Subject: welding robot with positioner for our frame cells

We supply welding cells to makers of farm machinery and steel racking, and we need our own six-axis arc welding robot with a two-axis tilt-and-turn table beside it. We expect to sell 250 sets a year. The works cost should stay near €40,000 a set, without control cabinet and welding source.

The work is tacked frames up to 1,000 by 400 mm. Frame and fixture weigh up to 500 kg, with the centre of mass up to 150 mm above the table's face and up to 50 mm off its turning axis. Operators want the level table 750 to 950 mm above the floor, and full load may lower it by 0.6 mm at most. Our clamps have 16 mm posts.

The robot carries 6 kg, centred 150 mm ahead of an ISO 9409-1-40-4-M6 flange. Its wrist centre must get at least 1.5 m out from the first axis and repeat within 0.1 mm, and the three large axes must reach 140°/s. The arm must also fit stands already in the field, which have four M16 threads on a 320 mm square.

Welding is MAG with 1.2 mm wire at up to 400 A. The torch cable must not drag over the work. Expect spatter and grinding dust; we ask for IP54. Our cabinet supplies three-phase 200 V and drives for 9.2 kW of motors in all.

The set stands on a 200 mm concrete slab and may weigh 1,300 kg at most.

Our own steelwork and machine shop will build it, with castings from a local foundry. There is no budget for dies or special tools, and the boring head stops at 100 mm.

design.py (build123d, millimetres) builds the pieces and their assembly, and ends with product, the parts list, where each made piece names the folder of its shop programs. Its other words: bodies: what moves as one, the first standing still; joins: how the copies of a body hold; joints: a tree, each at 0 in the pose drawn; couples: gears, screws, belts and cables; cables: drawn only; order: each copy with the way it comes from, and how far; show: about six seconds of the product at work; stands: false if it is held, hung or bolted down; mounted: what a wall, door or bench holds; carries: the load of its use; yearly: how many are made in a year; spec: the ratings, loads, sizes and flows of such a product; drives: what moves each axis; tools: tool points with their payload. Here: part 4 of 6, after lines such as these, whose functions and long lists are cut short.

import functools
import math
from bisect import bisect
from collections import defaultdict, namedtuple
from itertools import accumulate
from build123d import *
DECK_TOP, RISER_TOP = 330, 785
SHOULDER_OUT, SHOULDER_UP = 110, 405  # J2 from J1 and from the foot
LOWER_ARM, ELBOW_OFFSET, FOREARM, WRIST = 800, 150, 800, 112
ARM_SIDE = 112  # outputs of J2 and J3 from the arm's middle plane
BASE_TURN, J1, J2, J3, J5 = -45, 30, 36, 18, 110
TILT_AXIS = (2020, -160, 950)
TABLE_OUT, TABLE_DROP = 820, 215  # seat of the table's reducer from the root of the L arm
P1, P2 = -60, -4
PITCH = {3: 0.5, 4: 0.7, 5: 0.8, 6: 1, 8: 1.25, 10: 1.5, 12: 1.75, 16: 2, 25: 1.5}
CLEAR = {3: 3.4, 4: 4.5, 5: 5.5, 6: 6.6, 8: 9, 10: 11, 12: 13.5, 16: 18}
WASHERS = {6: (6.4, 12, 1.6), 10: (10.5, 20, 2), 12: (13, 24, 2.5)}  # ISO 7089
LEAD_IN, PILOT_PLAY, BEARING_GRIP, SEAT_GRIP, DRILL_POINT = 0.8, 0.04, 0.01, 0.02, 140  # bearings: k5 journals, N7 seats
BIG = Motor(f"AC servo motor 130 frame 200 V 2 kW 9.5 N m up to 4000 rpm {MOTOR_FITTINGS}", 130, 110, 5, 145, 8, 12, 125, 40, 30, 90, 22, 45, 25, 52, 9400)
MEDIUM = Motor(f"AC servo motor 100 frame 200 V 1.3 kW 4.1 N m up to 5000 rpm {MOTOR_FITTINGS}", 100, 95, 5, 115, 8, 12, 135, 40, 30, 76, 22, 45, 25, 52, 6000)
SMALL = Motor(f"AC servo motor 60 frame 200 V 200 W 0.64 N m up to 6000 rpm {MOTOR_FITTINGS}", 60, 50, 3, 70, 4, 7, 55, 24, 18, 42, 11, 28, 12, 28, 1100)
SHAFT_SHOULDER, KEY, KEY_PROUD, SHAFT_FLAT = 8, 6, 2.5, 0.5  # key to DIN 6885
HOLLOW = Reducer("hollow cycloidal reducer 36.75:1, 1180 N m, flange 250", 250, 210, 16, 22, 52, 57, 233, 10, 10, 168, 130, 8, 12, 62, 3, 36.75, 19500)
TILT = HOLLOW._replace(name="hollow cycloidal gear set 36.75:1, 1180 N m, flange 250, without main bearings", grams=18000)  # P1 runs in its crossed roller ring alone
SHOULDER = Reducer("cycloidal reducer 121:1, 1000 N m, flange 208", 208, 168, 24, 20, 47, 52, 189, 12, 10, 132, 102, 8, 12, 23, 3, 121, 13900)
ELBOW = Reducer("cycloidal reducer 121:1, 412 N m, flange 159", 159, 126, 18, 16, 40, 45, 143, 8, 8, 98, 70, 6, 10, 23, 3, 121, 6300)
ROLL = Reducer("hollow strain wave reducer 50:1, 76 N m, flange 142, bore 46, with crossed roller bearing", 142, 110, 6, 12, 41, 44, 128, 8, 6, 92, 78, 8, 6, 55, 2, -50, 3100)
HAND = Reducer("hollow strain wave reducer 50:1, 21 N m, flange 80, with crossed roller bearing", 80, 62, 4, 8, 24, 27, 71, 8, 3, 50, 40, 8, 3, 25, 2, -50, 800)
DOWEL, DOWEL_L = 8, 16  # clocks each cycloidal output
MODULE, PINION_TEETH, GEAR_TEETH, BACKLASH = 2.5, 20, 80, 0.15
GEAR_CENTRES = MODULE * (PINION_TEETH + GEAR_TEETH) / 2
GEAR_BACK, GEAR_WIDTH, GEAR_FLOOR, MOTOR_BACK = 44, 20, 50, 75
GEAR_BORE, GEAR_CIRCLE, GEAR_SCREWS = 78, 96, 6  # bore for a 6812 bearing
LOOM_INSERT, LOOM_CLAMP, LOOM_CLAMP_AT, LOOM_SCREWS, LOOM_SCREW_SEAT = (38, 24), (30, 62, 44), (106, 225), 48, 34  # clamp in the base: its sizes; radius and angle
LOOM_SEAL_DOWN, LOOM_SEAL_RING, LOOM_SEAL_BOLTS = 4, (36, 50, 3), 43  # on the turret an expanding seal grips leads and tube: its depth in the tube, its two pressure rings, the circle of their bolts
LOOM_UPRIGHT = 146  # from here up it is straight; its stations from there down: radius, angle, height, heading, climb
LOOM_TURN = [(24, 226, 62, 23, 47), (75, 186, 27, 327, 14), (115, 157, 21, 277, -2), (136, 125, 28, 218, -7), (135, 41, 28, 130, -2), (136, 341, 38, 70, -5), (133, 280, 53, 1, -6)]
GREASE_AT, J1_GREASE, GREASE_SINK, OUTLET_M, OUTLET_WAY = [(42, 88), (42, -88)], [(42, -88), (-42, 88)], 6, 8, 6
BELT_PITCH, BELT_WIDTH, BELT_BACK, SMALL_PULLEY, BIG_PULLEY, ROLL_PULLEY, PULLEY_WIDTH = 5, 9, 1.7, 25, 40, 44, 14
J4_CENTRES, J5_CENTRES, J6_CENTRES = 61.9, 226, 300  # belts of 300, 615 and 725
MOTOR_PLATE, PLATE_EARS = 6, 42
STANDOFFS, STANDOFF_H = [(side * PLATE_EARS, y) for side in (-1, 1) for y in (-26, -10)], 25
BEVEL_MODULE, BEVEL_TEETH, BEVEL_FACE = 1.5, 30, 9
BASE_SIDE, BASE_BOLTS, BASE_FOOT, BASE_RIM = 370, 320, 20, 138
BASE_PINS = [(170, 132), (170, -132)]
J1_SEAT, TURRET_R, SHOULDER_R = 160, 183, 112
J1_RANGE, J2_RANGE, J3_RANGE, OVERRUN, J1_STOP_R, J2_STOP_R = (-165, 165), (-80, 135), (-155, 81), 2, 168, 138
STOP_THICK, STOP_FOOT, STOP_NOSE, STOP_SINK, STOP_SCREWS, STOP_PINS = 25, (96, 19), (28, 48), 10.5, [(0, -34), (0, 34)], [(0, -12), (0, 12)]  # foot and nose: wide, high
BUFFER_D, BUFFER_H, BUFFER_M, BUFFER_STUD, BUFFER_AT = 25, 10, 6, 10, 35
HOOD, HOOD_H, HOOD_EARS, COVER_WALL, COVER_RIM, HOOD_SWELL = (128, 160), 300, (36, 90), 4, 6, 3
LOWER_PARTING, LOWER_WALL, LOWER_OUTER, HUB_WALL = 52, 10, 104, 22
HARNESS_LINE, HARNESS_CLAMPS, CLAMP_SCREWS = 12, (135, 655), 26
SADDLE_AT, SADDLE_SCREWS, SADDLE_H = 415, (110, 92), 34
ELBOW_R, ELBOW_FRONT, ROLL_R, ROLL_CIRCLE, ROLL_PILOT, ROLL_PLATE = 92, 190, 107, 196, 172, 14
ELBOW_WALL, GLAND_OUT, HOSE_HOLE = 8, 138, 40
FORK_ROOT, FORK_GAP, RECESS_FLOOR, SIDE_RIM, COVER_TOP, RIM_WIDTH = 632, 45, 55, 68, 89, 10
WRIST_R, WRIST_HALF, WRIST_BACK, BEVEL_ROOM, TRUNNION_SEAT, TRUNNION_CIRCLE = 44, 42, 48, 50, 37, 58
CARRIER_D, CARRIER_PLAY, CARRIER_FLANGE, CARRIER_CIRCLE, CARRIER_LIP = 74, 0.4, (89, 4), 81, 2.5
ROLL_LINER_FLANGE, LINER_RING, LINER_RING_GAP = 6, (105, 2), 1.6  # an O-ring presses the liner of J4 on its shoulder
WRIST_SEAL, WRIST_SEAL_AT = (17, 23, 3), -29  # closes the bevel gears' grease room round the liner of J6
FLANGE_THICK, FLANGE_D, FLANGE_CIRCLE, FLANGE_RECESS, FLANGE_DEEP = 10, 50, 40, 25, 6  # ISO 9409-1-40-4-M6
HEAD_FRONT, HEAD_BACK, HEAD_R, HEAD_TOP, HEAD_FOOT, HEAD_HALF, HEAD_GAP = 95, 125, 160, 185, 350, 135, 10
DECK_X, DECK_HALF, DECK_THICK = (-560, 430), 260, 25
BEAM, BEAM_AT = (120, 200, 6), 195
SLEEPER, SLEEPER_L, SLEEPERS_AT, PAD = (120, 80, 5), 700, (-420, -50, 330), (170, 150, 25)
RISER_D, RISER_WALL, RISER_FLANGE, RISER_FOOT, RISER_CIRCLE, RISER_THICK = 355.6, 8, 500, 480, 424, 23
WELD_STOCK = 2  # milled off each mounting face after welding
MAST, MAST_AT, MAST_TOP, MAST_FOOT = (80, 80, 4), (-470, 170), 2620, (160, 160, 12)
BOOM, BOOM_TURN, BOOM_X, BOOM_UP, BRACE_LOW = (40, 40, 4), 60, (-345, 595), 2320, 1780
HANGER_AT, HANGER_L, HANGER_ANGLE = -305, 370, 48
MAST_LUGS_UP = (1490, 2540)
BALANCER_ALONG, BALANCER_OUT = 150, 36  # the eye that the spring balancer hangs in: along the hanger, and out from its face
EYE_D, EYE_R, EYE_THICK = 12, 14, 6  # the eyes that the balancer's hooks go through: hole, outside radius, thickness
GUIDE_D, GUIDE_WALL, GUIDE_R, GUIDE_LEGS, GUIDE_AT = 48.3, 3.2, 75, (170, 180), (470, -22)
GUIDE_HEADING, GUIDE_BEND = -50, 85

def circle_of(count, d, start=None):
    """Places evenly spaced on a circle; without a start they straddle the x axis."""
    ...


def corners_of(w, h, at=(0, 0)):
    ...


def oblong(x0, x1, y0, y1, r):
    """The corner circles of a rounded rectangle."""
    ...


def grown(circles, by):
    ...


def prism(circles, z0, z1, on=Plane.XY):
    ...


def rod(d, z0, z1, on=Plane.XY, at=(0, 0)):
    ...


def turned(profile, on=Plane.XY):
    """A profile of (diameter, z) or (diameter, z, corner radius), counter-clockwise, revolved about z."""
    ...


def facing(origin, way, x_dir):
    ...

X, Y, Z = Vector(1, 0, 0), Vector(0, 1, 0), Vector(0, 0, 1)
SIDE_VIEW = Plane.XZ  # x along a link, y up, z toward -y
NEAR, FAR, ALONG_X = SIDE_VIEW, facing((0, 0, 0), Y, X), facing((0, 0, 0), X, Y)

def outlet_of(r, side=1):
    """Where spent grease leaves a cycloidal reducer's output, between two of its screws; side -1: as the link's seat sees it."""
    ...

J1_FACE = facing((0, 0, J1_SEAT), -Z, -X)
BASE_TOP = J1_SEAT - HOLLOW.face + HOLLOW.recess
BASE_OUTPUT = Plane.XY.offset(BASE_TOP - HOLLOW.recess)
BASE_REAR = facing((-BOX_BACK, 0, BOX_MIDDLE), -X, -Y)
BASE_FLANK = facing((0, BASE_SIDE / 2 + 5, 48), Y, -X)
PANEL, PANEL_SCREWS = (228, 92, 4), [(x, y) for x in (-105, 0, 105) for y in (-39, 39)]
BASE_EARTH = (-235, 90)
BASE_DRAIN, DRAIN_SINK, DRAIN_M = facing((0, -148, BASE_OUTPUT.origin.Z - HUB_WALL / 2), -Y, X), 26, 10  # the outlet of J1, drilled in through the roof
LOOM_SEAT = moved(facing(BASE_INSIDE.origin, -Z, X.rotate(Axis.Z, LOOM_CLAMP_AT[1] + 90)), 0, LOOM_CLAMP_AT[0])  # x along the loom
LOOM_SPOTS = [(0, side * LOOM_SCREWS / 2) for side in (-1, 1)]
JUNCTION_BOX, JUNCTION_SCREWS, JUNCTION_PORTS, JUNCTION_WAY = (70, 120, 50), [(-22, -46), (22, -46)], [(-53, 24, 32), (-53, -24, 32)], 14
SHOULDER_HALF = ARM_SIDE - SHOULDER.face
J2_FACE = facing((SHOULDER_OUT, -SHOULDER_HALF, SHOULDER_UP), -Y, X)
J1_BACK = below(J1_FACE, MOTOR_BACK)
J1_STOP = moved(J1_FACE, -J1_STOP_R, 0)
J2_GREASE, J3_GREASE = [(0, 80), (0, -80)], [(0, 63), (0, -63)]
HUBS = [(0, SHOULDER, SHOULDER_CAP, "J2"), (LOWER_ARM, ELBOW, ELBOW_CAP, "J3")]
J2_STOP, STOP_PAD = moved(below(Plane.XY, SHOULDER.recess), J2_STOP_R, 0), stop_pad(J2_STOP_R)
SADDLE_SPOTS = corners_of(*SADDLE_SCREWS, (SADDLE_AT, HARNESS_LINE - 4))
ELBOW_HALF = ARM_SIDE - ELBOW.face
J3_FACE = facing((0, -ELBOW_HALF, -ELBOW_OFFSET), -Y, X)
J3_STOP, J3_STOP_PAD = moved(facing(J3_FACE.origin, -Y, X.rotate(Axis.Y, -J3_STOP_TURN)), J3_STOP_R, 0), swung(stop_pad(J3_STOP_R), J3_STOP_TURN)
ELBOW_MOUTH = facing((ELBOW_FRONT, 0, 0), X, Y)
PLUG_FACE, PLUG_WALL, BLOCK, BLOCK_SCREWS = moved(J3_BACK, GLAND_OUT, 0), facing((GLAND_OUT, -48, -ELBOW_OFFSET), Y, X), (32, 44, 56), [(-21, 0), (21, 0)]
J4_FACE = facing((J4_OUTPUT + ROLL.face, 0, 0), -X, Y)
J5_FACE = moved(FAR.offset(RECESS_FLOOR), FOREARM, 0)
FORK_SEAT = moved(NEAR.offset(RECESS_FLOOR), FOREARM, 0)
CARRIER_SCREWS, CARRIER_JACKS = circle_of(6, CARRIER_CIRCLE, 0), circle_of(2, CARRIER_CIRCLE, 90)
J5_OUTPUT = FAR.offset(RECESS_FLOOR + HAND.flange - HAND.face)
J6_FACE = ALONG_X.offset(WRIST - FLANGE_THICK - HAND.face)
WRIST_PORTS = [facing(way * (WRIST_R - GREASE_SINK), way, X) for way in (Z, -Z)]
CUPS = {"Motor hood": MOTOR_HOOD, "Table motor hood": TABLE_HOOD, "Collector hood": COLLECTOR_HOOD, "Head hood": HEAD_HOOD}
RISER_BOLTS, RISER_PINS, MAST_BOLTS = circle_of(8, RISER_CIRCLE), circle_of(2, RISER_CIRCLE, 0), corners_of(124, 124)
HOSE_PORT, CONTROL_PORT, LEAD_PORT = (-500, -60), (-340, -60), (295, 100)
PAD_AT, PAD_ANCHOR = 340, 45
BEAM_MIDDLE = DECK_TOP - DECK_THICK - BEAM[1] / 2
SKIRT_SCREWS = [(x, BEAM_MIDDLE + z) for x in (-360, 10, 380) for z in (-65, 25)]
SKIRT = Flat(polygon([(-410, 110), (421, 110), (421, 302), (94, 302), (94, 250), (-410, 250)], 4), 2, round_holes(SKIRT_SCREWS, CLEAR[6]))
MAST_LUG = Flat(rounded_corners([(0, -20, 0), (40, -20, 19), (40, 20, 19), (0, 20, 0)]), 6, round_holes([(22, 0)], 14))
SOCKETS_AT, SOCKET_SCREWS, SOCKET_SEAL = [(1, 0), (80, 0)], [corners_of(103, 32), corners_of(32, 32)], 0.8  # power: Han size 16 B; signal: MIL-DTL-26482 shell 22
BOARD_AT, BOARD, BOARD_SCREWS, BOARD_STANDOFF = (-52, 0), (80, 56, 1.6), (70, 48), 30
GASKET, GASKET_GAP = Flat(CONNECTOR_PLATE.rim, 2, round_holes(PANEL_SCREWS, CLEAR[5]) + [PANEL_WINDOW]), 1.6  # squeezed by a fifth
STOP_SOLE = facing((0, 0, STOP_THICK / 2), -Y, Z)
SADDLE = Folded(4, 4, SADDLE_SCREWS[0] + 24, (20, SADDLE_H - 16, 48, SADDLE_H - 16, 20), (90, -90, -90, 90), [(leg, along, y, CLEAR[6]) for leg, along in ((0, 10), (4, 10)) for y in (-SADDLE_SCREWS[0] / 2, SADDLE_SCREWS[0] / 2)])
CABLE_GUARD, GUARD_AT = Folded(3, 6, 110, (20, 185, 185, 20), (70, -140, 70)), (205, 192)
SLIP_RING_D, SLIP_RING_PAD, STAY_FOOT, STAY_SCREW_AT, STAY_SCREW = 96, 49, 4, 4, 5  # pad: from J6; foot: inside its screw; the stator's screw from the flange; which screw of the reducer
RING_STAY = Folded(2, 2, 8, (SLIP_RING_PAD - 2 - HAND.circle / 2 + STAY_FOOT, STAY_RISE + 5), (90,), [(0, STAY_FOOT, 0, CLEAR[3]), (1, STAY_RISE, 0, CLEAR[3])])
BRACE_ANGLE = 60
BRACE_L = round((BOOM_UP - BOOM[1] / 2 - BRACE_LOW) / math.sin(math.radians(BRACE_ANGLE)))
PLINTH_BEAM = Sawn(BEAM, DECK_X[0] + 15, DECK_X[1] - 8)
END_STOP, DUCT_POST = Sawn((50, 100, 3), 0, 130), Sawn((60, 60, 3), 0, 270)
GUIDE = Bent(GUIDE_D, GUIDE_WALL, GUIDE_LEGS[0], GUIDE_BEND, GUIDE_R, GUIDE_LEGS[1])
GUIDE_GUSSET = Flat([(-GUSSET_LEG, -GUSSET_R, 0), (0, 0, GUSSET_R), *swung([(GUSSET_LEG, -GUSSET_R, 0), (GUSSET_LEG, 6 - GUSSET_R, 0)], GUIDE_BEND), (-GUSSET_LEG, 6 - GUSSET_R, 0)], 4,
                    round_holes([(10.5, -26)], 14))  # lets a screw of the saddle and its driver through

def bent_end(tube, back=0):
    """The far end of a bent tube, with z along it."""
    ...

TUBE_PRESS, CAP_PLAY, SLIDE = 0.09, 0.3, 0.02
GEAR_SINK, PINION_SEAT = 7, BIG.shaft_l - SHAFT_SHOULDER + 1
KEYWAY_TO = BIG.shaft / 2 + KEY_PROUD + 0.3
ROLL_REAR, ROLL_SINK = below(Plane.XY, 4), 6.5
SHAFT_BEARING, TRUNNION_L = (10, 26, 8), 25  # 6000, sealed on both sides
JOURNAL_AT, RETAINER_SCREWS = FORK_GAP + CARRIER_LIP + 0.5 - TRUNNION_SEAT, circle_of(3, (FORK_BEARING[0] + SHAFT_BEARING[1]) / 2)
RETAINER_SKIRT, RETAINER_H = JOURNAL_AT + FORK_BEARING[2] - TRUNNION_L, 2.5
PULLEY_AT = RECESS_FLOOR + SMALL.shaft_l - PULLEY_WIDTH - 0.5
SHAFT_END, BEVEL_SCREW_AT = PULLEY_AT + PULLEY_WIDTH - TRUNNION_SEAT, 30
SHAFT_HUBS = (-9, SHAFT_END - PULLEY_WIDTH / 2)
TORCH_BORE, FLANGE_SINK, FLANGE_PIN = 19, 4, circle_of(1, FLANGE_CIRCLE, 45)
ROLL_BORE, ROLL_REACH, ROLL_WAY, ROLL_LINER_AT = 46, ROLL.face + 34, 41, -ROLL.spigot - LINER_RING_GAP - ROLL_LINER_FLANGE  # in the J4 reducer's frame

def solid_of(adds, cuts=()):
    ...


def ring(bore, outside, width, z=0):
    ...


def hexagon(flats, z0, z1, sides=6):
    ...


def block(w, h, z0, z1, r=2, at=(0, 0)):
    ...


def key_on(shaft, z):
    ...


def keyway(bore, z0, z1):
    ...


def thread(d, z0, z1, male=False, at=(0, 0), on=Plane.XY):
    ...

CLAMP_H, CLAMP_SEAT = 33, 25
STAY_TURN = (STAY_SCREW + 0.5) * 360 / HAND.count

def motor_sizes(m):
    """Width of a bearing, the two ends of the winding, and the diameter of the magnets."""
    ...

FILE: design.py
def motor_sockets(m):
    """Where the leads leave, and which way: power with brake, then encoder. The small motor takes one hybrid lead."""
    if m is SMALL:
        return [(Vector(0, m.frame / 2, -m.stator - m.brake - m.encoder / 2), Y)]
    return [(Vector(16, m.frame / 2 + 12, -m.stator + 14), Z), (Vector(-16, m.frame / 2 + 12, -m.stator - m.brake + 6), Z)]


def make_motor_stator(m):
    width, front, back, _ = motor_sizes(m)
    bore, wide = m.journal + 1, round(m.frame * 0.88)
    room = turned([(0, -m.stator), (bore, -m.stator), (bore, 4 - m.stator), (m.bearing, 4 - m.stator), (m.bearing, back), (wide, back), (wide, front), (m.bearing, front), (m.bearing, -4), (bore, -4), (bore, 9), (0, 9)])
    return solid_of([block(m.frame, m.frame, -m.flange, 0, m.frame / 14), hexagon(m.frame, -m.stator, -m.flange, 8), rod(m.pilot - PILOT_PLAY, 0, m.pilot_h)],
                    [room, *(rod(CLEAR[m.screw], -m.flange, 0, at=p) for p in circle_of(4, m.circle)), *[ring(m.pilot - 3, m.pilot + 1, 2.4, 1.3)] * (m is not SMALL)])


def make_motor_winding(m):
    _, front, back, magnets = motor_sizes(m)
    return ring(magnets + 1.5, round(m.frame * 0.88), front - back, back)


def make_motor_bearing(m):
    return ring(m.journal + 0.06, m.bearing, motor_sizes(m)[0])


def make_motor_seal(m):
    return solid_of([Solid.make_torus(m.pilot / 2 - 0.6, 0.9, Plane.XY.offset(2.5))])


def make_motor_rotor(m):
    width, front, back, magnets = motor_sizes(m)
    tail, disc, shaft = -m.stator - m.brake - m.encoder / 2, -m.stator - 8, m.shaft - SLIDE
    spindle = turned([(0, tail), (m.journal / 2, tail), (m.journal / 2, disc - 4), (m.frame * 0.7, disc - 4), (m.frame * 0.7, disc), (m.journal, disc), (m.journal, back - 2.9), (m.journal + 4, back - 2.9), (m.journal + 4, back + 4),
                      (magnets, back + 4), (magnets, front - 4), (m.journal + 4, front - 4), (m.journal + 4, front + 2.9), (m.journal, front + 2.9), (m.journal, SHAFT_SHOULDER), (shaft, SHAFT_SHOULDER),
                      (shaft, m.shaft_l - 0.5), (shaft - 1, m.shaft_l), (0, m.shaft_l)])
    if m is SMALL:
        return solid_of([spindle, key_on(m.shaft, m.shaft_l - 8)], [block(4, m.shaft, 12, m.shaft_l, 0, (m.shaft / 2 - SHAFT_FLAT + 2, 0))])
    return solid_of([spindle, block(6, KEY - SLIDE, SHAFT_SHOULDER + 3, m.shaft_l - 3, 0, (m.shaft / 2 + KEY_PROUD - 3, 0))], [rod(8, m.shaft_l - 20, m.shaft_l)])


def make_motor_brake(m):
    back = -m.stator - m.brake
    socket = [] if m is SMALL else [block(20, 24, back + 8, back + 28, 3, (16, m.frame / 2 + 9)), rod(18, back + 28, motor_sockets(m)[0][0].Z, at=(16, m.frame / 2 + 12))]
    return solid_of([hexagon(m.frame - 1, back, -m.stator, 8), *socket], [rod(m.frame * 0.7 + 2, -m.stator - 12.3, -m.stator - 7.7), rod(m.journal + 1, back, -m.stator)])


def make_motor_encoder(m):
    front, spot = -m.stator - m.brake, motor_sockets(m)[-1][0]
    socket = [rod(12, 0, spot.Y, facing((0, 0, spot.Z), Y, X))] if m is SMALL else [block(16, 46, front - 24, front - 8, 3, (spot.X, spot.Y - 15)), rod(14, front - 8, spot.Z, at=(spot.X, spot.Y))]
    return solid_of([turned([(0, front - m.encoder), (m.encoder_d, front - m.encoder, 3), (m.encoder_d, front), (0, front)]), *socket], [rod(m.journal / 2 + 1, front - m.encoder / 2 - 1, front)])


# ---------------------------------------------------------------- reducers
def reducer_sizes(r):
    """Bore of the case, width of a main bearing, where the two of them begin, and width of the seal."""
    long = r.spigot + r.nose
    width, seal = round(long * 0.2), round(long * 0.1)
    return round((r.body + r.out) / 2) + 1, width, (2 - r.spigot, r.nose - seal - 1 - width), seal


def reducer_threads(r):
    return [thread(r.out_screw, r.face, r.face - 2 * r.out_screw - 2, at=p) for p in circle_of(r.out_count, r.out_circle)]


def make_reducer_case(r):
    bore, body = reducer_sizes(r)[0], r.body - PILOT_PLAY
    groove = [ring(r.body - 3, r.body + 1, 2.4, -9.2)] * (r.spigot > 10)
    cover = [ring(r.bore + 0.1, bore + 1, 1.8, -r.spigot)] * (r in WAVE_ENDS)  # carries the wave generator
    return solid_of([*cover, turned([(bore, -r.spigot), (body - 1, -r.spigot), (body, 0.5 - r.spigot), (body, 0), (r.d, 0), (r.d, r.flange), (body, r.flange), (body, r.nose - 1), (body - 2, r.nose), (bore, r.nose)])],
                    [*groove, *(rod(CLEAR[r.screw], 0, r.flange, at=p) for p in circle_of(r.count, r.circle))])


def make_reducer_output(r):
    bore, width, (back, front), _ = reducer_sizes(r)
    out, hole = r.out - PILOT_PLAY, r.bore + 0.1
    carrier = turned([(hole, back), (out, back), (out, back + width + 0.1), (bore - 1, back + width + 0.1), (bore - 1, front - 0.1), (out, front - 0.1), (out, r.face - 0.5), (out - 1, r.face), (hole, r.face)])
    room = [rod(80.1, back, 20.1), rod(88, 7.9, 14.1)] if r in (HOLLOW, TILT) else [rod(r.bore + 7, 0.9, 6.1)] if r.spigot < 10 else []
    dowel = [rod(DOWEL, r.face - DOWEL_L / 2, r.face, at=(r.out_circle / 2, 0))] * (r.spigot > 10)
    gallery = facing((0, 0, front - 4), (*outlet_of(r), 0), Z)  # from the pins, just behind the front bearing
    outlet = [rod(OUTLET_WAY, front - 6, r.face, at=outlet_of(r)), rod(OUTLET_WAY - 1, r.out_circle / 2, bore / 2, gallery)] * (r.spigot > 10)
    return solid_of([carrier], [*room, *dowel, *outlet, *(rod(r.out_screw, t["to"][2], r.face, at=t["to"][:2]) for t in reducer_threads(r))])


def make_reducer_bearing(r):
    bore, width, *_ = reducer_sizes(r)
    return ring(r.out + 0.02, bore, width)


def make_reducer_seal(r):
    bore, _, _, width = reducer_sizes(r)
    return solid_of([turned([(r.out - 0.2, r.nose - width), (r.out + 1, r.nose - width), (r.out + 2, r.nose - 1.5), (bore - 2, r.nose - 1.5), (bore - 2, r.nose - width), (bore, r.nose - width), (bore, r.nose), (r.out + 1, r.nose)])])


def make_reducer_o_ring(r):
    return solid_of([Solid.make_torus(r.body / 2 - 0.6, 0.9, Plane.XY.offset(-8))])


SLEEVE_AT, INPUT_END = GEAR_WIDTH - GEAR_BACK, -5
WAVE_ENDS = {ROLL: (-ROLL.spigot, ROLL_REACH, ROLL_REACH - 8), HAND: (-20, HAND.face - 3, -12.5)}  # back, front, set screw


def make_reducer_sleeve():
    pilot = GEAR_BORE - SEAT_GRIP - PILOT_PLAY
    return solid_of([turned([(HOLLOW.bore, SLEEVE_AT - 9), (pilot, SLEEVE_AT - 9), (pilot, SLEEVE_AT), (112, SLEEVE_AT), (112, SLEEVE_AT + 9), (80, SLEEVE_AT + 9), (80, 8), (86, 8), (86, 14), (80, 14), (80, 20), (HOLLOW.bore, 20)])],
                    [rod(6, SLEEVE_AT, SLEEVE_AT + 9, at=p) for p in circle_of(GEAR_SCREWS, GEAR_CIRCLE)])


def make_reducer_input_gear(r, width):
    back = SHAFT_SHOULDER - width
    return solid_of([rod(34, back, back + 46), rod(r.bore, back, INPUT_END)], [rod(BIG.shaft, back, back + PINION_SEAT), rod(CLEAR[8], back, INPUT_END), prism(oblong(0, KEYWAY_TO, -KEY / 2, KEY / 2, 0), back, back + PINION_SEAT)])


def make_wave_generator(r):
    back, front, screw = WAVE_ENDS[r]
    shoulder = screw - math.copysign(PULLEY_WIDTH / 2 + 0.5, screw)
    return solid_of([rod(r.bore, back, front), rod(r.bore + 6, 1, 6), rod(r.bore + 3, shoulder - 0.5, shoulder + 0.5), key_on(r.bore, screw)],
                    [rod(ROLL_BORE if r is ROLL else TORCH_BORE, back, front), block(4, 20, screw - 4, screw + 4, 0, (r.bore / 2 - SHAFT_FLAT + 2, 0))])


# ---------------------------------------------------------------- belts and bevel gears
def pulley_d(teeth):
    return teeth * BELT_PITCH / math.pi - 1.14


def radial_thread(d, r0, r1, z):
    return {"male": False, "d": d, "pitch": PITCH[d], "from": [r1, 0, z], "to": [r0, 0, z]}


def make_pulley(teeth, bore, hub=0):
    """It stops on a shoulder, with its hub if it has one. Only the motor's has an outer flange, so the belt slides sideways onto the other."""
    d, outer = pulley_d(teeth), bore == SMALL.shaft
    grooves = [rod(3.1, 1.5, PULLEY_WIDTH - 1.5 * outer, at=p) for p in circle_of(teeth, d - 1.2)]
    rim = [(d, PULLEY_WIDTH - 1.5), (d + 6, PULLEY_WIDTH - 1), (d + 6, PULLEY_WIDTH)] if outer else [(d, PULLEY_WIDTH)]
    return solid_of([turned([(0, 0), (d + 6, 0), (d + 6, 1), (d, 1.5), *rim, (0, PULLEY_WIDTH)]), rod(bore + 5, -hub, 1)],
                    [*grooves, rod(bore + SLIDE, -hub, PULLEY_WIDTH), keyway(bore, -hub, PULLEY_WIDTH), rod(4, 0, d / 2, facing((0, 0, PULLEY_WIDTH / 2), X, Y))])


def make_belt(teeth, centres):
    """Round a wheel at the origin and the motor's at +x."""
    wheels, z = [(0, 0, pulley_d(teeth) / 2), (centres, 0, pulley_d(SMALL_PULLEY) / 2)], (PULLEY_WIDTH - BELT_WIDTH) / 2
    return solid_of([prism(grown(wheels, BELT_BACK), z, z + BELT_WIDTH)], [prism(grown(wheels, 0.02), z, z + BELT_WIDTH)])


def make_bevel_gear(hub, bores, screw_at):
    """A mitre gear with its apex at the origin; hub: (diameter, to z); bores: (diameter, from z)."""
    cone = BEVEL_MODULE * BEVEL_TEETH / math.sqrt(2)
    at = lambda along, up: (math.sqrt(2) * (along + up), (along - up) / math.sqrt(2))
    toe = 1 - BEVEL_FACE / cone
    rim = [at(cone * toe, -2.2 * BEVEL_MODULE * toe), at(cone * toe, BEVEL_MODULE * toe), at(cone, BEVEL_MODULE), at(cone, -3 * BEVEL_MODULE)]
    steps = [p for (d, z), before in zip(hub, [rim[-1][1]] + [z for _, z in hub]) for p in ((d, before), (d, z))]
    gaps = []
    for k in range(BEVEL_TEETH):
        points = []
        for side, up in ((-1, -1.25), (-1, 0), (-1, 1.3), (1, 1.3), (1, 0), (1, -1.25)):
            d, z = at(cone, up * BEVEL_MODULE)
            a = (k + 0.5) * math.tau / BEVEL_TEETH + side * (BEVEL_MODULE * (math.pi / 4 + up * (0.46 if up > 0 else 0.28)) + 0.06) / (d / 2)
            points.append(Vector(d / 2 * math.cos(a), d / 2 * math.sin(a), z))
        middle = sum(points, Vector()) / len(points)
        points = [p * (middle.length ** 2 / p.dot(middle)) for p in points]
        gaps.append(Solid.make_loft([Wire.make_polygon([p * f for p in points]) for f in (toe - 0.06, 1.06)], True))
    return solid_of([turned([(0, rim[0][1]), *rim, *steps, (0, hub[-1][1])])],
                    [*gaps, *(rod(d, z, hub[-1][1]) for d, z in bores), keyway(round(bores[-1][0]), bores[-1][1], hub[-1][1]), rod(4, 0, hub[0][0] / 2, facing((0, 0, screw_at), X, Y))])


WHEEL_SEAT, WHEEL_SCREW = J6_FACE.origin.X + WAVE_ENDS[HAND][0], J6_FACE.origin.X + WAVE_ENDS[HAND][2]


def make_bevel_wheel():
    return make_bevel_gear([(36, WHEEL_SCREW + 6)], [(TORCH_BORE, 0), (HAND.bore + SLIDE, WHEEL_SEAT)], WHEEL_SCREW)


def make_bevel_pinion():
    return make_bevel_gear([(21, TRUNNION_SEAT - 3.5), (14, TRUNNION_SEAT)], [(SHAFT_BEARING[0], 0)], BEVEL_SCREW_AT)


# ================================================================ where each copy lies, what carries it, and when it goes in
PLACES, BODIES = defaultdict(list), defaultdict(list)
JOINS, JOINTS, COUPLES, DRIVES, ORDER = [], [], [], [], []

BASE_AT = Pos(0, 0, RISER_TOP) * Rot(0, 0, BASE_TURN)
TURRET_AT = Pos(0, 0, RISER_TOP) * Rot(0, 0, J1)
SHOULDER_AT = TURRET_AT * Pos(SHOULDER_OUT, 0, SHOULDER_UP) * Rot(0, J2, 0)
LOWER_AT = SHOULDER_AT * facing((0, -ARM_SIDE, 0), -Y, Z).location
ELBOW_AT = SHOULDER_AT * Pos(0, 0, LOWER_ARM) * Rot(0, J3, 0) * Pos(0, 0, ELBOW_OFFSET)
WRIST_AT = ELBOW_AT * Pos(FOREARM, 0, 0) * Rot(0, J5, 0)
FLANGE_AT = WRIST_AT * facing((WRIST, 0, 0), X, -Z).location
PEDESTAL_AT = Pos(0, TILT_AXIS[1], 0)
HEAD_PLACE = Pos(*TILT_AXIS) * facing((HEAD_GAP + HEAD_FRONT, 0, 0), -X, -Z).location
L_AT = Pos(*TILT_AXIS) * Rot(P1, 0, 0)
HOUSING_AT = L_AT * Pos(-TABLE_OUT, 0, -TABLE_DROP) * Rot(0, 0, 180)
TABLE_AT = HOUSING_AT * Rot(0, 0, P2)
FLIP = Rot(180, 0, 0)


def up(at, z):
    return at * Pos(0, 0, z)


def spot(at, *point):
    return [round(v, 3) for v in (at * Pos(*point)).position]


def way_of(at, way=Z):
    return [round(v, 6) for v in (at * Pos(*way)).position - at.position]


def place(piece, at, body):
    PLACES[piece].append(at)
    BODIES[body].append(name := f"{piece}-{len(PLACES[piece])}")
    return name


def put(copies, at, travel, way=Z):
    """A step of the order: the copies come from the way that the frame at points."""
    return {"put": [copies] if isinstance(copies, str) else list(copies), "from": way_of(at, way), "travel": travel}


def first(*copies):
    return {"put": list(copies)}


def aside(name, *steps):
    ORDER.append({"group": name, "steps": list(steps)})
    return "@" + name


def fit(piece, at, body, travel, way=Z):
    return put(place(piece, at, body), at, travel, way)


def fit_all(piece, at, spots, body, travel):
    return put([place(piece, at * Pos(*p), body) for p in spots], at, travel)


def screws(m, length, at, spots, body, deep=0):
    """deep: how far the screws lie inside what is there."""
    # Class 12.9, with thread locker, as are the set screws; listed as plain screws
    return fit_all(f"Screw M{m}x{length}", at, spots, body, length + m + 12 + deep)


def then(step, way, travel):
    """A step whose copies come in sideways before they go to their place."""
    return {"put": step["put"], "path": [[round(v * far, 3) for v in ways] for ways, far in ((step["from"], step["travel"]), (way, travel))]}


def set_screw(m, length, at, tip, z, body):
    """A set screw along +x of a hub, whose tip bears on the shaft."""
    return fit(f"Set screw M{m}x{length}", at * facing((tip + length, 0, z), X, Y).location, body, 30)


def joined(how, one, *others):
    JOINS.extend([one, other, how] for other in others)
    return one


def hinge(name, on, at, span=None, moves=None, way=Z):
    JOINTS.append({"name": name, "type": "hinge", "on": on, "moves": moves or name, "at": spot(at, 0, 0, 0), "axis": way_of(at, way)} | ({"range": span} if span else {}))


MOTOR_NAMES = {BIG: "Big motor", MEDIUM: "Medium motor", SMALL: "Small motor"}
REDUCER_NAMES = {HOLLOW: "Hollow reducer", TILT: "Tilt reducer", SHOULDER: "Shoulder reducer", ELBOW: "Elbow reducer", ROLL: "Roll reducer", HAND: "Wrist reducer"}
MOTORS = {}  # axis: kind of motor and its place


def servo(axis, m, at, body, turn=0, **drive):
    """A motor with its rotor on a hinge of its own; the stator comes first."""
    name, width = MOTOR_NAMES[m], motor_sizes(m)[0]
    parts = [place(f"{name} stator", at, body), place(f"{name} rotor", at * Rot(0, 0, turn), f"{axis} rotor"), *(place(f"{name} {part}", at, body) for part in ("winding", "brake", "encoder", "O-ring")[:3 + (m is not SMALL)]),
             *(place(f"{name} bearing", up(at, z), body) for z in (-4 - width, 4 - m.stator))]
    hinge(f"{axis} rotor", body, at)
    DRIVES.append({"joint": axis, "by": parts[:2], "brake": True, **drive})
    MOTORS[axis] = m, at
    return parts


def motor_screws(m, length, at, body):
    return screws(m.screw, length, up(at, -m.flange) * FLIP, circle_of(4, m.circle), body)


def reducer(axis, r, at, body, output_at, link, input_at, input_body, input_name):
    """Case, output, input, main bearings and seals."""
    name = REDUCER_NAMES[r]
    parts = [place(f"{name} case", at, body), place(f"{name} output", output_at, link), place(f"{name} {input_name}", input_at, input_body),
             *(place(f"{name} main bearing", up(at, z), body) for z in reducer_sizes(r)[2] if r is not TILT), place(f"{name} lip seal", at, body), *(place(f"{name} O-ring", at, body) for _ in range(r.spigot > 10))]
    joint = next(joint for joint in JOINTS if joint["name"] == axis)
    sense = round(Vector(joint["axis"]).dot(Vector(way_of(at)))) * (1 if joint["moves"] == link else -1)
    case_turns = r is ROLL  # its flexspline stands still with the motor, and its circular spline turns the forearm
    COUPLES.append({"follows": input_body, "drive": axis, "ratio": sense * (r.ratio - case_turns), "between": [parts[2], parts[0 if case_turns else 1]], "unit": True})
    return parts


def under(link_at, seat, r):
    """Where a reducer lies whose output bears on that seat of a link."""
    return up(link_at * seat.location * FLIP, -r.face)


def case_screws(r, length, at, body):
    return screws(r.screw, length, up(at, r.flange), circle_of(r.count, r.circle), body)


def output_screws(r, length, output_at, through, link, deep=0):  # liquid gasket seals the face under them; not drawn
    return screws(r.out_screw, length, up(output_at, r.face + through), circle_of(r.out_count, r.out_circle), link, deep)


def washed_output_screws(r, length, output_at, through, link):
    """On aluminium the heads bear on washers."""
    return [fit_all(f"Washer M{r.out_screw}", up(output_at, r.face + through), circle_of(r.out_count, r.out_circle), link, 100),
            output_screws(r, length, output_at, through + WASHERS[r.out_screw][2], link)]


def output_dowel(r, output_at, output, link, kind="Diamond pin"):
    step = fit(f"{kind} {DOWEL}x{DOWEL_L}", output_at * Pos(r.out_circle / 2, 0, r.face - DOWEL_L / 2), link, 30)
    joined("press", step["put"][0], output)  # in H7 with retaining compound, like all pins here; the round dowels are m6 and drawn at the nominal size
    return step


def dowels(at, spots, host, body):
    """Pins pressed half their length into a joint face."""
    step = fit_all("Dowel 12x24", up(at, -12), spots, body, 30)
    joined("press", host, *step["put"])
    return step


def pin_pair(size, at, spots, body, travel):
    """A round dowel, and a diamond pin with its lands across the line between the two."""
    line = Rot(0, 0, X.get_signed_angle(Vector(spots[1]) - Vector(spots[0]), Z))
    return put([place(f"Dowel {size}", at * Pos(*spots[0]), body), place(f"Diamond pin {size}", at * Pos(*spots[1]) * line, body)], at, travel)


def locating_pins(at, spots, host, body):
    """Two pins far apart, pressed half their length into a joint face."""
    step = pin_pair("12x24", up(at, -12), spots, body, 30)
    joined("press", host, *step["put"])
    return step


def tube_seal(output_at, hub, link):
    """The seal in a hollow drive's hub; the cable tube is pushed through its lip."""
    return put(joined("press", place("Tube seal", up(output_at, HOLLOW.face), link), hub), output_at, 30, -Z)


def grease(at, spots, body):  # a nipple to fill by, and a screw with sealant as the plug
    return [fit_all("Grease nipple", at, spots[:1], body, 25), screws(6, 8, at, spots[1:], body)]


def outlet_plug(r, output_at, through, link):
    return screws(OUTLET_M, 10, up(output_at, r.face + through), [outlet_of(r)], link)

def hollow_drive(axis, r, m, at, housing, body, output_at, link, ports=GREASE_AT, **drive):
    """Cable tube, reducer with centre gear, and motor with pinion, fitted to their housing."""
    gear_body, rotor_body = f"{axis} gear", f"{axis} rotor"
    tube = joined("press", place("Cable tube", at, body), housing)  # with retaining compound, down to its collar
    unit = reducer(axis, r, at, body, output_at, link, at, gear_body, "input sleeve")
    hinge(gear_body, body, at)
    gear = place("Centre gear", up(at, -GEAR_BACK), gear_body)
    rings = [joined("press", place("Gear bearing outer ring", up(at, -GEAR_BACK), gear_body), gear), place("Gear bearing inner ring", up(at, -GEAR_BACK), body)]
    geared = aside(f"{axis} reducer", first(*unit), put(gear, at, 40, -Z), screws(6, 20, up(at, GEAR_SINK - GEAR_BACK) * FLIP, circle_of(GEAR_SCREWS, GEAR_CIRCLE), gear_body), put(rings, at, 30, -Z))
    motor_at, half_tooth = at * Pos(GEAR_CENTRES, 0, -MOTOR_BACK) * Rot(0, 0, 180), 180 / PINION_TEETH
    motor = servo(axis, m, motor_at, body, half_tooth, **drive)
    pinion_at = up(motor_at, SHAFT_SHOULDER) * Rot(0, 0, half_tooth)
    pinion = place("Pinion", pinion_at, rotor_body)
    COUPLES.append({"follows": rotor_body, "drive": gear_body, "ratio": -GEAR_TEETH / PINION_TEETH, "between": [pinion, gear]})
    driven = aside(f"{axis} motor", first(*motor), put(pinion, at, 60), fit("End washer", up(pinion_at, PINION_SEAT), rotor_body, 20), screws(8, 20, up(pinion_at, PINION_SEAT + 3), [(0, 0)], rotor_body))
    return [put(tube, at, 200), put(geared, at, 200), case_screws(HOLLOW, 35, at, body), output_dowel(HOLLOW, output_at, unit[1], link),
            *grease(up(at, GREASE_SINK - MOTOR_BACK) * FLIP, ports, body), put(driven, at, 330, -Z), motor_screws(m, 25, motor_at, body)]


def inline_drive(axis, r, m, at, width, body, output_at, link, lengths, grease_at, turn, **drive):
    """Reducer, motor and the draw bolt that holds the input gear on the motor's shaft."""
    unit = reducer(axis, r, at, body, output_at, link, at, f"{axis} rotor", "input gear")
    motor_at = up(at, -width) * Rot(0, 0, turn)
    motor = servo(axis, m, motor_at, body, -turn, **drive)
    return [put(unit, at, 200), case_screws(r, lengths[0], at, body), *grease(up(at, -width) * FLIP, grease_at, body), put(motor, at, 120, -Z), motor_screws(m, 25, motor_at, body),
            fit_all(f"Screw M8x{lengths[1]}", up(at, INPUT_END), [(0, 0)], f"{axis} rotor", 170), output_dowel(r, output_at, unit[1], link)]


def pulley(piece, at, bore, length, body):
    name = place(piece, at, body)
    return name, [put(name, at, 30), set_screw(4, length, at, bore / 2 - SHAFT_FLAT, PULLEY_WIDTH / 2, body)]


def belt_motor(axis, plate, at, body, turn, **drive):
    """A small motor on its sliding plate, with its pulley."""
    motor = servo(axis, SMALL, at * Rot(0, 0, turn), body, -turn, **drive)
    wheel, steps = pulley("Motor pulley", up(at, PULLEY_AT - RECESS_FLOOR), SMALL.shaft, 10, f"{axis} rotor")
    return wheel, aside(f"{axis} motor", first(*motor), fit(plate, at, body, 40), motor_screws(SMALL, 12, at, body), *steps)


def belt(axis, piece, at, body, driven_body, wheels):
    name = place(piece, at, body)
    COUPLES.append({"follows": f"{axis} rotor", "drive": driven_body, "between": wheels, "belt": name})
    return {"put": [name], "in_place": "wound"}  # an endless belt: it comes in round the motor's pulley, slides onto the open side of the other and is tensioned


def hard_stop(axis, at, host, body):
    """The stop block with its two buffers, on dowels and screws."""
    buffers = [fit("Buffer", at * facing((0, side * STOP_NOSE[0] / 2, BUFFER_AT), Y * side, X).location, body, 20) for side in (-1, 1)]
    stop = aside(f"{axis} stop", first(place("Stop block", at * FLIP * STOP_SOLE.location.inverse(), body)), *buffers)
    return [dowels(at, STOP_PINS, host, body), put(stop, at, 30), screws(10, 25, up(at, STOP_FOOT[1] - STOP_SINK), STOP_SCREWS, body)]


def hood(piece, at, body):
    return [fit(piece, at, body, CUPS[piece].height + 20), screws(5, 16, up(at, COVER_RIM + 1), CUPS[piece].screws, body)]


def cable_clamp(piece, at, body):
    return [fit(piece, at, body, 40), screws(6, 35, up(at, CLAMP_SEAT), [(0, side * CLAMP_SCREWS / 2) for side in (-1, 1)], body)]


def connector_panel(name, at):
    """The plate with the power and signal sockets outside and the encoders' battery inside, on its gasket."""
    steps, board_at, posts = [], at * Pos(*BOARD_AT) * FLIP, corners_of(*BOARD_SCREWS)
    for piece, m, p, spots in zip(("Power socket", "Harness socket"), (4, 3), SOCKETS_AT, SOCKET_SCREWS):
        seat = at * Pos(*p, PANEL[2] + SOCKET_SEAL)
        steps += [fit(f"{piece} gasket", up(seat, -(1 + SOCKET_SEAL) / 2), "frame", 20), fit(piece, seat, "frame", 40), screws(m, 8, up(seat, 3), spots, "frame", 20)]
    panel = aside(name, first(place("Connector plate", at, "frame")), *steps, fit_all("Board standoff", board_at, posts, "frame", 20),
                  fit("Battery board", up(board_at, BOARD_STANDOFF), "frame", 20), screws(3, 8, up(board_at, BOARD_STANDOFF + BOARD[2]), posts, "frame"))
    return [fit("Connector gasket", up(at, -(GASKET.thickness + GASKET_GAP) / 2), "frame", 20), put(panel, at, 70), screws(5, 12, up(at, PANEL[2]), PANEL_SCREWS, "frame")]


def junction_box(at):
    return [fit("Junction box", at, "frame", 60), screws(5, 12, up(at, 3), JUNCTION_SCREWS, "frame")]


FLOOR, UPRIGHT = Pos(), Rot(0, -90, 0)

# ---------------------------------------------------------------- plinth, riser and mast: MAG fillet welds
pads = [place("Floor pad", Pos(x, side * PAD_AT, 0) * Rot(0, 0, 90 - 90 * side), "frame") for x in SLEEPERS_AT for side in (-1, 1)]
sleepers = [joined("weld", place("Sleeper", Pos(x, 0, PAD[2] + SLEEPER[1] / 2) * Rot(0, 0, 90), "frame"), *pads[2 * k:2 * k + 2]) for k, x in enumerate(SLEEPERS_AT)]
beams = [joined("weld", place(piece, Pos(0, side * BEAM_AT, BEAM_MIDDLE), "frame"), *sleepers) for piece, side in (("Near beam", -1), ("Far beam", 1))]
DECK_AT = Pos(0, 0, DECK_TOP)
DECK_COUPLING_AT = DECK_AT * Pos(*HOSE_PORT)
deck = joined("weld", place("Deck", up(DECK_AT, -DECK_THICK), "frame"), *beams)
end_stop = joined("weld", place("End stop", Pos(PLINTH_BEAM.end + END_STOP.section[0] / 2, -BEAM_AT + 20, 110) * Rot(0, 0, 90) * UPRIGHT, "frame"), beams[0])
duct_post = joined("weld", place("Duct post", Pos(PLINTH_BEAM.end + DUCT_POST.section[0] / 2, BEAM_AT + 45, 0) * UPRIGHT, "frame"), beams[1])
guard = joined("weld", place("Cable guard", DECK_AT * Pos(*GUARD_AT), "frame"), deck)
cheek = joined("weld", place("Guard cheek", DECK_AT * Pos(*GUARD_AT) * SIDE_VIEW.offset(CABLE_GUARD.width / 2).location, "frame"), deck, guard)
SKIRT_AT = SIDE_VIEW.offset(BEAM_AT + BEAM[0] / 2).location
ORDER += [first(*pads), put(sleepers, FLOOR, 100), put(beams, FLOOR, 220), put(deck, FLOOR, 50), put([end_stop, duct_post], FLOOR, 80, X), put(guard, FLOOR, 50), put(cheek, FLOOR, 50),
          fit("Plinth skirt", SKIRT_AT, "frame", 40), screws(6, 10, up(SKIRT_AT, SKIRT.thickness), SKIRT_SCREWS, "frame"),
          fit_all("Anchor", up(FLOOR, PAD[2]), [(x, side * (PAD_AT + PAD_ANCHOR)) for x in SLEEPERS_AT for side in (-1, 1)], "frame", 60),
          fit("Deck coupling", DECK_COUPLING_AT, "frame", 80), fit_all("Cable gland", DECK_AT, [LEAD_PORT, CONTROL_PORT], "frame", 30)]

RISER_AT = up(DECK_AT, RISER_THICK - WELD_STOCK)
riser = [place("Riser foot", RISER_AT * FLIP, "frame"), place("Riser tube", RISER_AT, "frame"), place("Riser flange", up(BASE_AT, -RISER_THICK), "frame")]
joined("weld", riser[1], riser[0], riser[2])
ORDER += [locating_pins(up(DECK_AT, -WELD_STOCK), RISER_PINS, deck, "frame"), put(aside("riser", first(riser[0]), put(riser[1], FLOOR, 50), put(riser[2], FLOOR, 50)), FLOOR, 250),
          *(then(screws(16, 45, RISER_AT, [p], "frame"), Vector(*p).normalized(), 80) for p in RISER_BOLTS), locating_pins(BASE_AT, BASE_PINS, riser[2], "frame")]

MAST_PLACE, BOOM_AT = DECK_AT * Pos(*MAST_AT), Pos(*MAST_AT) * Rot(0, 0, BOOM_TURN) * Pos(0, -(MAST[0] + BOOM[0]) / 2)
BRACE_AT = BOOM_AT * SIDE_VIEW.location * Pos(0, BOOM_UP - BOOM[1] / 2 - BRACE_L * math.sin(math.radians(BRACE_ANGLE))) * Rot(0, 0, 180 - BRACE_ANGLE)
mast_foot = place("Mast foot", MAST_PLACE, "frame")
mast = joined("weld", place("Mast", up(MAST_PLACE, MAST_FOOT[2]) * Rot(0, 0, BOOM_TURN) * UPRIGHT, "frame"), mast_foot)
boom = joined("weld", place("Boom", up(BOOM_AT, BOOM_UP), "frame"), mast)
brace = joined("weld", place("Brace", BRACE_AT, "frame"), mast, boom)
HANGER_PLACE = BOOM_AT * Pos(HANGER_AT, -BOOM[0], BOOM_UP) * Rot(0, -HANGER_ANGLE, 0)
hanger = joined("weld", place("Hanger", HANGER_PLACE, "frame"), boom)
LUG_AT = Pos(*MAST_AT) * Rot(0, 0, BOOM_TURN) * Pos(MAST[0] / 2, 0) * SIDE_VIEW.offset(-MAST_LUG.thickness / 2).location
lugs = [joined("weld", place("Mast lug", LUG_AT * Pos(0, high), "frame"), mast) for high in MAST_LUGS_UP]
LUG_ROOT = HANGER_PLACE * Pos(BALANCER_ALONG, -BOOM[0] / 2) * Rot(0, HANGER_ANGLE, 0)
balancer_lug = joined("weld", place("Balancer lug", LUG_ROOT * facing((EYE_THICK / 2, 0, 0), -X, -Y).location, "frame"), hanger)
ORDER += [put(aside("mast", first(mast_foot), put(mast, FLOOR, 50), put(lugs, LUG_AT, 20, X), *(put(piece, BOOM_AT, 50, -Y) for piece in (boom, brace, hanger, balancer_lug))), FLOOR, 500),
          screws(12, 30, up(MAST_PLACE, MAST_FOOT[2]), MAST_BOLTS, "frame")]

# ---------------------------------------------------------------- J1: base and turret
hinge("J1", "frame", TURRET_AT, [end - J1 + BASE_TURN for end in J1_RANGE], "turret")
J1_AT, J1_OUT = TURRET_AT * J1_FACE.location, under(BASE_AT, BASE_OUTPUT, HOLLOW)
turret = place("Turret", TURRET_AT, "turret")
geared_turret = aside("turret", first(turret), *hollow_drive("J1", HOLLOW, MEDIUM, J1_AT, turret, "turret", J1_OUT, "frame", J1_GREASE, rated=510, peak=1500, speed=160),
                      *hard_stop("J1", TURRET_AT * J1_STOP.location, turret, "turret"))
PANEL_AT, LOOM_CLAMP_PLACE = BASE_AT * BASE_REAR.offset(GASKET_GAP).location, BASE_AT * LOOM_SEAT.location


def loom_sections():
    """Cross sections of the loom in the base's frame, from the seal on the turret back to the clamp in the base."""
    def next_to(on, at, way, twist):
        across = on.x_dir.rotate(Axis((0, 0, 0), on.z_dir.cross(way)), on.z_dir.get_angle(way))
        return facing(at, way, across.rotate(Axis((0, 0, 0), way), twist))
    top = facing((0, 0, J1_SEAT + MOTOR_BACK - LOOM_SEAL_DOWN), Z, X.rotate(Axis.Z, J1 - BASE_TURN))
    sections = [top, top.offset(LOOM_UPRIGHT - top.origin.Z)]
    for r, angle, z, heading, climb in LOOM_TURN:
        sections.append(next_to(sections[-1], X.rotate(Axis.Z, angle) * r + Z * z, X.rotate(Axis.Y, -climb).rotate(Axis.Z, heading), (BASE_TURN - J1) / len(LOOM_TURN)))
    clamped = next_to(sections[-1], LOOM_SEAT.offset(LOOM_CLAMP[2] / 2).origin, LOOM_SEAT.x_dir, 0)
    return [*sections, clamped.offset(LOOM_CLAMP[0] / 2), clamped.offset(-LOOM_CLAMP[0] / 2)]


LOOM = [BASE_AT * on.location for on in loom_sections()]
base = place("Base", BASE_AT, "frame")
foot = aside("foot of the arm", first(base), tube_seal(J1_OUT, base, "frame"), fit_all("Earth terminal", up(BASE_AT, BASE_TOP), [BASE_EARTH], "frame", 30),
             put(geared_turret, FLOOR, 100), output_screws(HOLLOW, 40, J1_OUT, HUB_WALL, "frame"), screws(DRAIN_M, 12, BASE_AT * BASE_DRAIN.location, [(0, 0)], "frame", DRAIN_SINK),
             put([place("Loom clamp", LOOM_CLAMP_PLACE, "frame"), place("Loom clamp insert", up(LOOM[-1], LOOM_CLAMP[0] / 2), "frame")], LOOM_CLAMP_PLACE, 100),
             screws(6, 45, up(LOOM_CLAMP_PLACE, LOOM_SCREW_SEAT), LOOM_SPOTS, "frame"))
BASE_BOX_AT = BASE_AT * BASE_FLANK.location * Pos(0, -JUNCTION_SCREWS[0][1])
# The cables are drawn through each joint before its covers go on; the order has no steps for them
ORDER += [put(foot, FLOOR, 60), screws(16, 40, up(BASE_AT, BASE_FOOT), corners_of(BASE_BOLTS, BASE_BOLTS), "frame"), *connector_panel("connector plate of the arm", PANEL_AT), *junction_box(BASE_BOX_AT)]

# ---------------------------------------------------------------- J2: lower arm
hinge("J2", "turret", SHOULDER_AT, [end - J2 for end in J2_RANGE], "lower arm", Y)
J2_AT, J2_OUT = TURRET_AT * J2_FACE.location, up(LOWER_AT, -SHOULDER.face)
loom_seal = [place(piece, up(LOOM[0], -LOOM_INSERT[1] / 2), "turret") for piece in ("Loom seal", "Loom seal rings")]
joined("clamp", loom_seal[0], "Cable tube-1")
ORDER.append(then(put(loom_seal, TURRET_AT, 45), way_of(TURRET_AT, Y), 200))
ORDER += hood("Motor hood", TURRET_AT * J1_BACK.location * Pos(GEAR_CENTRES, 0), "turret")
ORDER += inline_drive("J2", SHOULDER, BIG, J2_AT, 2 * SHOULDER_HALF, "turret", J2_OUT, "lower arm", (35, 85), J2_GREASE, 90, rated=970, peak=2500, speed=160)
lower_arm = place("Lower arm", LOWER_AT, "lower arm")
ORDER += [put(aside("lower arm", first(lower_arm), *hard_stop("J2", LOWER_AT * J2_STOP.location, lower_arm, "lower arm")), LOWER_AT, 80),
          *washed_output_screws(SHOULDER, 40, J2_OUT, HUB_WALL, "lower arm"), outlet_plug(SHOULDER, J2_OUT, HUB_WALL, "lower arm")]

# ---------------------------------------------------------------- J3: elbow
J3_AT, J3_OUT = ELBOW_AT * J3_FACE.location, LOWER_AT * Pos(LOWER_ARM, 0, -ELBOW.face)
hinge("J3", "lower arm", J3_AT, [end - J3 for end in J3_RANGE], "elbow", -Z)
elbow = place("Elbow housing", ELBOW_AT, "elbow")
ANGLE_AT = J3_AT * Pos(GLAND_OUT, 0) * Rot(0, 0, -30)  # its port looks away from the lower arm, which passes over it
BLOCK_AT, PLUG_COVER_AT = ELBOW_AT * PLUG_WALL.location, ELBOW_AT * PLUG_FACE.location
geared_elbow = aside("elbow", first(elbow), *inline_drive("J3", ELBOW, MEDIUM, J3_AT, 2 * ELBOW_HALF, "elbow", J3_OUT, "lower arm", (30, 100), J3_GREASE, -90, rated=410, peak=1030, speed=160),
                     fit("Angled gland", ANGLE_AT, "elbow", 30), fit("Plug block", BLOCK_AT, "elbow", 130), screws(4, 12, up(BLOCK_AT, 4), BLOCK_SCREWS, "elbow", 110),
                     *hard_stop("J3", ELBOW_AT * J3_STOP.location, elbow, "elbow"))
LOWER_TOP = up(LOWER_AT, LOWER_OUTER)
ORDER += [put(geared_elbow, LOWER_AT, 60, -Z), *washed_output_screws(ELBOW, 40, J3_OUT, HUB_WALL, "lower arm"), outlet_plug(ELBOW, J3_OUT, HUB_WALL, "lower arm")]
for piece, (x, _, cap, _) in zip(("Shoulder cap", "Elbow cap"), HUBS):
    ORDER += [fit(piece, LOWER_TOP * Pos(x, 0), "lower arm", 30), screws(5, 12, LOWER_TOP * Pos(x, 0, 5), circle_of(6, cap[1]), "lower arm")]
for x in HARNESS_CLAMPS:
    ORDER += cable_clamp("Harness clamp", LOWER_TOP * Pos(x, HARNESS_LINE), "lower arm")
SADDLE_PLACE = LOWER_TOP * Pos(SADDLE_AT, HARNESS_LINE - 4) * Rot(0, 0, 90) * Pos(-SADDLE_SCREWS[1] / 2 - SADDLE.holes[0][1], 0)
GUIDE_CORNER = GUIDE.first + GUIDE_R * math.tan(math.radians(GUIDE_BEND / 2))
GUIDE_PLACE = LOWER_TOP * Pos(*GUIDE_AT, SADDLE_H + GUIDE_D / 2) * Rot(0, 0, GUIDE_HEADING) * Pos(-GUIDE_CORNER, 0)
saddle = place("Guide saddle", SADDLE_PLACE, "lower arm")
guide, GUIDE_END = joined("weld", place("Hose guide", GUIDE_PLACE, "lower arm"), saddle), GUIDE_PLACE * bent_end(GUIDE).location
gusset = joined("weld", place("Guide gusset", GUIDE_PLACE * Pos(GUIDE.first, GUIDE_R, -GUIDE_GUSSET.thickness / 2), "lower arm"), guide)
bushes = [put(joined("press", place("Guide bush", at, "lower arm"), guide), at, 30) for at in (GUIDE_PLACE * UPRIGHT, GUIDE_END)]
ORDER += [put(aside("hose guide", first(saddle), put(guide, LOWER_AT, 60), put(gusset, GUIDE_PLACE, 60, (Y - X).normalized()), *bushes), LOWER_AT, 60), screws(6, 16, up(LOWER_TOP, SADDLE.thickness), SADDLE_SPOTS, "lower arm", 80)]

# ---------------------------------------------------------------- J4: forearm
hinge("J4", "elbow", ELBOW_AT * ELBOW_MOUTH.location, [-180, 180], "forearm")
J4_AT, ROLL_AT = ELBOW_AT * J4_FACE.location, ELBOW_AT * ELBOW_MOUTH.location
ROLL_BACK = ROLL_AT * ROLL_REAR.location
forearm = place("Forearm", ELBOW_AT, "forearm")
roll_unit = reducer("J4", ROLL, J4_AT, "forearm", J4_AT, "elbow", J4_AT, "J4 input", "wave generator")
hinge("J4 input", "elbow", J4_AT)
roll_steps = [fit("Roll liner", J4_AT, "forearm", 100), fit("Liner O-ring", up(J4_AT, -ROLL.spigot - LINER_RING_GAP / 2), "forearm", 100),
              put(roll_unit, J4_AT, 120), case_screws(ROLL, 20, J4_AT, "forearm"), fit("Roll plate", ROLL_AT, "elbow", 60, -Z), output_screws(ROLL, 20, J4_AT, ROLL_PLATE - ROLL.recess + 4 - ROLL_SINK, "elbow")]
roll_wheel, steps = pulley("Roll pulley", up(J4_AT, WAVE_ENDS[ROLL][2] - PULLEY_WIDTH / 2), ROLL.bore, 5, "J4 input")
J4_MOTOR_AT = ROLL_AT * Pos(0, J4_CENTRES, -4 - STANDOFF_H - MOTOR_PLATE)
motor_wheel, roll_motor = belt_motor("J4", "Roll motor plate", J4_MOTOR_AT, "elbow", -90, rated=40, peak=115, speed=300)
roll_steps += [*steps, fit_all("Motor standoff", ROLL_BACK, [(x, -y - J4_CENTRES) for x, y in STANDOFFS], "elbow", 30), put(roll_motor, ROLL_AT, 60, -Z), screws(4, 12, J4_MOTOR_AT * FLIP, [(x, -y) for x, y in STANDOFFS], "elbow"),
               belt("J4", "Roll belt", ROLL_AT * Pos(0, 0, -4 - STANDOFF_H - MOTOR_PLATE + PULLEY_AT - RECESS_FLOOR) * Rot(0, 0, 90), "elbow", "J4 input", [motor_wheel, roll_wheel])]

# ---------------------------------------------------------------- J5 and J6: wrist
# The hose pack bows over the forearm, so with it fitted the controller keeps J5 above -15 degrees, and turns J4 by 180 to reach the poses on the other side
hinge("J5", "forearm", WRIST_AT, [-130 - J5, 130 - J5], "wrist", Y)
hinge("J6", "wrist", FLANGE_AT, [-360, 360], "flange")
J5_OUT = under(WRIST_AT, J5_OUTPUT, HAND)
J5_AT = up(ELBOW_AT * J5_FACE.location, HAND.flange) * FLIP
J6_AT, TRUNNION_AT = WRIST_AT * J6_FACE.location, WRIST_AT * NEAR.offset(TRUNNION_SEAT).location
pitch_unit = reducer("J5", HAND, J5_AT, "forearm", J5_OUT, "wrist", J5_AT, "J5 input", "wave generator")
hinge("J5 input", "forearm", J5_AT)
wrist, SEAL_AT = place("Wrist housing", WRIST_AT, "wrist"), WRIST_AT * facing((WRIST_SEAL_AT + WRIST_SEAL[2], 0, 0), -X, Y).location
sealed_wrist = aside("wrist housing", first(wrist), put(joined("press", place("Wrist seal", SEAL_AT, "wrist"), wrist), SEAL_AT, 40),
                     fit("Grease nipple", WRIST_AT * WRIST_PORTS[0].location, "wrist", 25), screws(6, 8, WRIST_AT * WRIST_PORTS[1].location, [(0, 0)], "wrist"))
wrist_steps = [put(sealed_wrist, ELBOW_AT, 200, X), put(pitch_unit, J5_AT, 70, -Z), screws(3, 16, J5_AT * FLIP, circle_of(HAND.count, HAND.circle), "forearm"), output_screws(HAND, 14, J5_OUT, 8, "wrist")]

TOOL_AT = up(FLANGE_AT, -FLANGE_THICK)
hand_unit = reducer("J6", HAND, J6_AT, "wrist", up(TOOL_AT, -HAND.face), "flange", J6_AT, "J6 input", "wave generator")
hinge("J6 input", "wrist", J6_AT)
WHEEL_AT = WRIST_AT * ALONG_X.location
wheel = place("Bevel wheel", WHEEL_AT, "J6 input")
hand = aside("J6 reducer", first(*hand_unit), put(wheel, J6_AT, 40, -Z), set_screw(4, 5, WHEEL_AT, HAND.bore / 2 - SHAFT_FLAT, WHEEL_SCREW, "J6 input"))

hinge("J6 shaft", "wrist", TRUNNION_AT)
SHAFT_AT = TRUNNION_AT * Rot(0, 0, 180 / BEVEL_TEETH)
trunnion, shaft = place("Trunnion", TRUNNION_AT, "wrist"), place("Bevel shaft", SHAFT_AT, "J6 shaft")
shaft_rings = [[joined("press", place("Shaft bearing inner ring", up(TRUNNION_AT, z), "J6 shaft"), shaft), joined("press", place("Shaft bearing outer ring", up(TRUNNION_AT, z), "wrist"), trunnion)] for z in (0, TRUNNION_L - SHAFT_BEARING[2])]
spindle = aside("bevel shaft", first(shaft), put(shaft_rings[0], TRUNNION_AT, 40, -Z), put(shaft_rings[1], TRUNNION_AT, 40))
PINION_AT = up(SHAFT_AT, -TRUNNION_SEAT)
bevel = place("Bevel pinion", PINION_AT, "J6 shaft")
COUPLES.append({"follows": "J6 shaft", "drive": "J6 input", "ratio": -1, "between": [bevel, wheel]})
bevel_drive = aside("trunnion", first(trunnion), put(spindle, TRUNNION_AT, 60), put([place("Key", up(SHAFT_AT, z), "J6 shaft") for z in SHAFT_HUBS], SHAFT_AT, 10, -X),
                    put(bevel, TRUNNION_AT, 40, -Z), set_screw(4, 6, PINION_AT, SHAFT_BEARING[0] / 2 - SHAFT_FLAT, BEVEL_SCREW_AT, "J6 shaft"))
FORK_AT, CARRIER_AT = up(TRUNNION_AT, JOURNAL_AT), ELBOW_AT * FORK_SEAT.location
fork_rings = [joined("press", place("Fork bearing inner ring", FORK_AT, "wrist"), trunnion), place("Fork bearing outer ring", FORK_AT, "forearm")]
STAY_AT, J6_SCREWS = up(J6_AT, HAND.flange) * Rot(0, 0, STAY_TURN) * Pos(HAND.circle / 2, 0), circle_of(HAND.count, HAND.circle)
wrist_steps += [put(hand, J6_AT, 90), screws(3, 14, up(J6_AT, HAND.flange), J6_SCREWS[:STAY_SCREW] + J6_SCREWS[STAY_SCREW + 1:], "wrist"),
                fit("Ring stay", STAY_AT * Pos(-STAY_FOOT, 0), "wrist", 40), screws(3, 16, up(STAY_AT, RING_STAY.thickness), [(0, 0)], "wrist"),
                put(bevel_drive, TRUNNION_AT, 80), screws(3, 10, up(TRUNNION_AT, 4), circle_of(4, TRUNNION_CIRCLE), "wrist"),
                fit("Bearing carrier", CARRIER_AT, "forearm", 50), put(fork_rings, FORK_AT, 50),
                fit("Bearing retainer", up(TRUNNION_AT, TRUNNION_L), "wrist", 40), screws(3, 8, up(TRUNNION_AT, TRUNNION_L + RETAINER_H), RETAINER_SCREWS, "wrist"),
                screws(3, 12, up(CARRIER_AT, CARRIER_FLANGE[1]), CARRIER_SCREWS, "forearm"),
                flange := fit("Tool flange", TOOL_AT, "flange", 20), output_screws(HAND, 12, up(TOOL_AT, -HAND.face), FLANGE_THICK - FLANGE_SINK, "flange")]
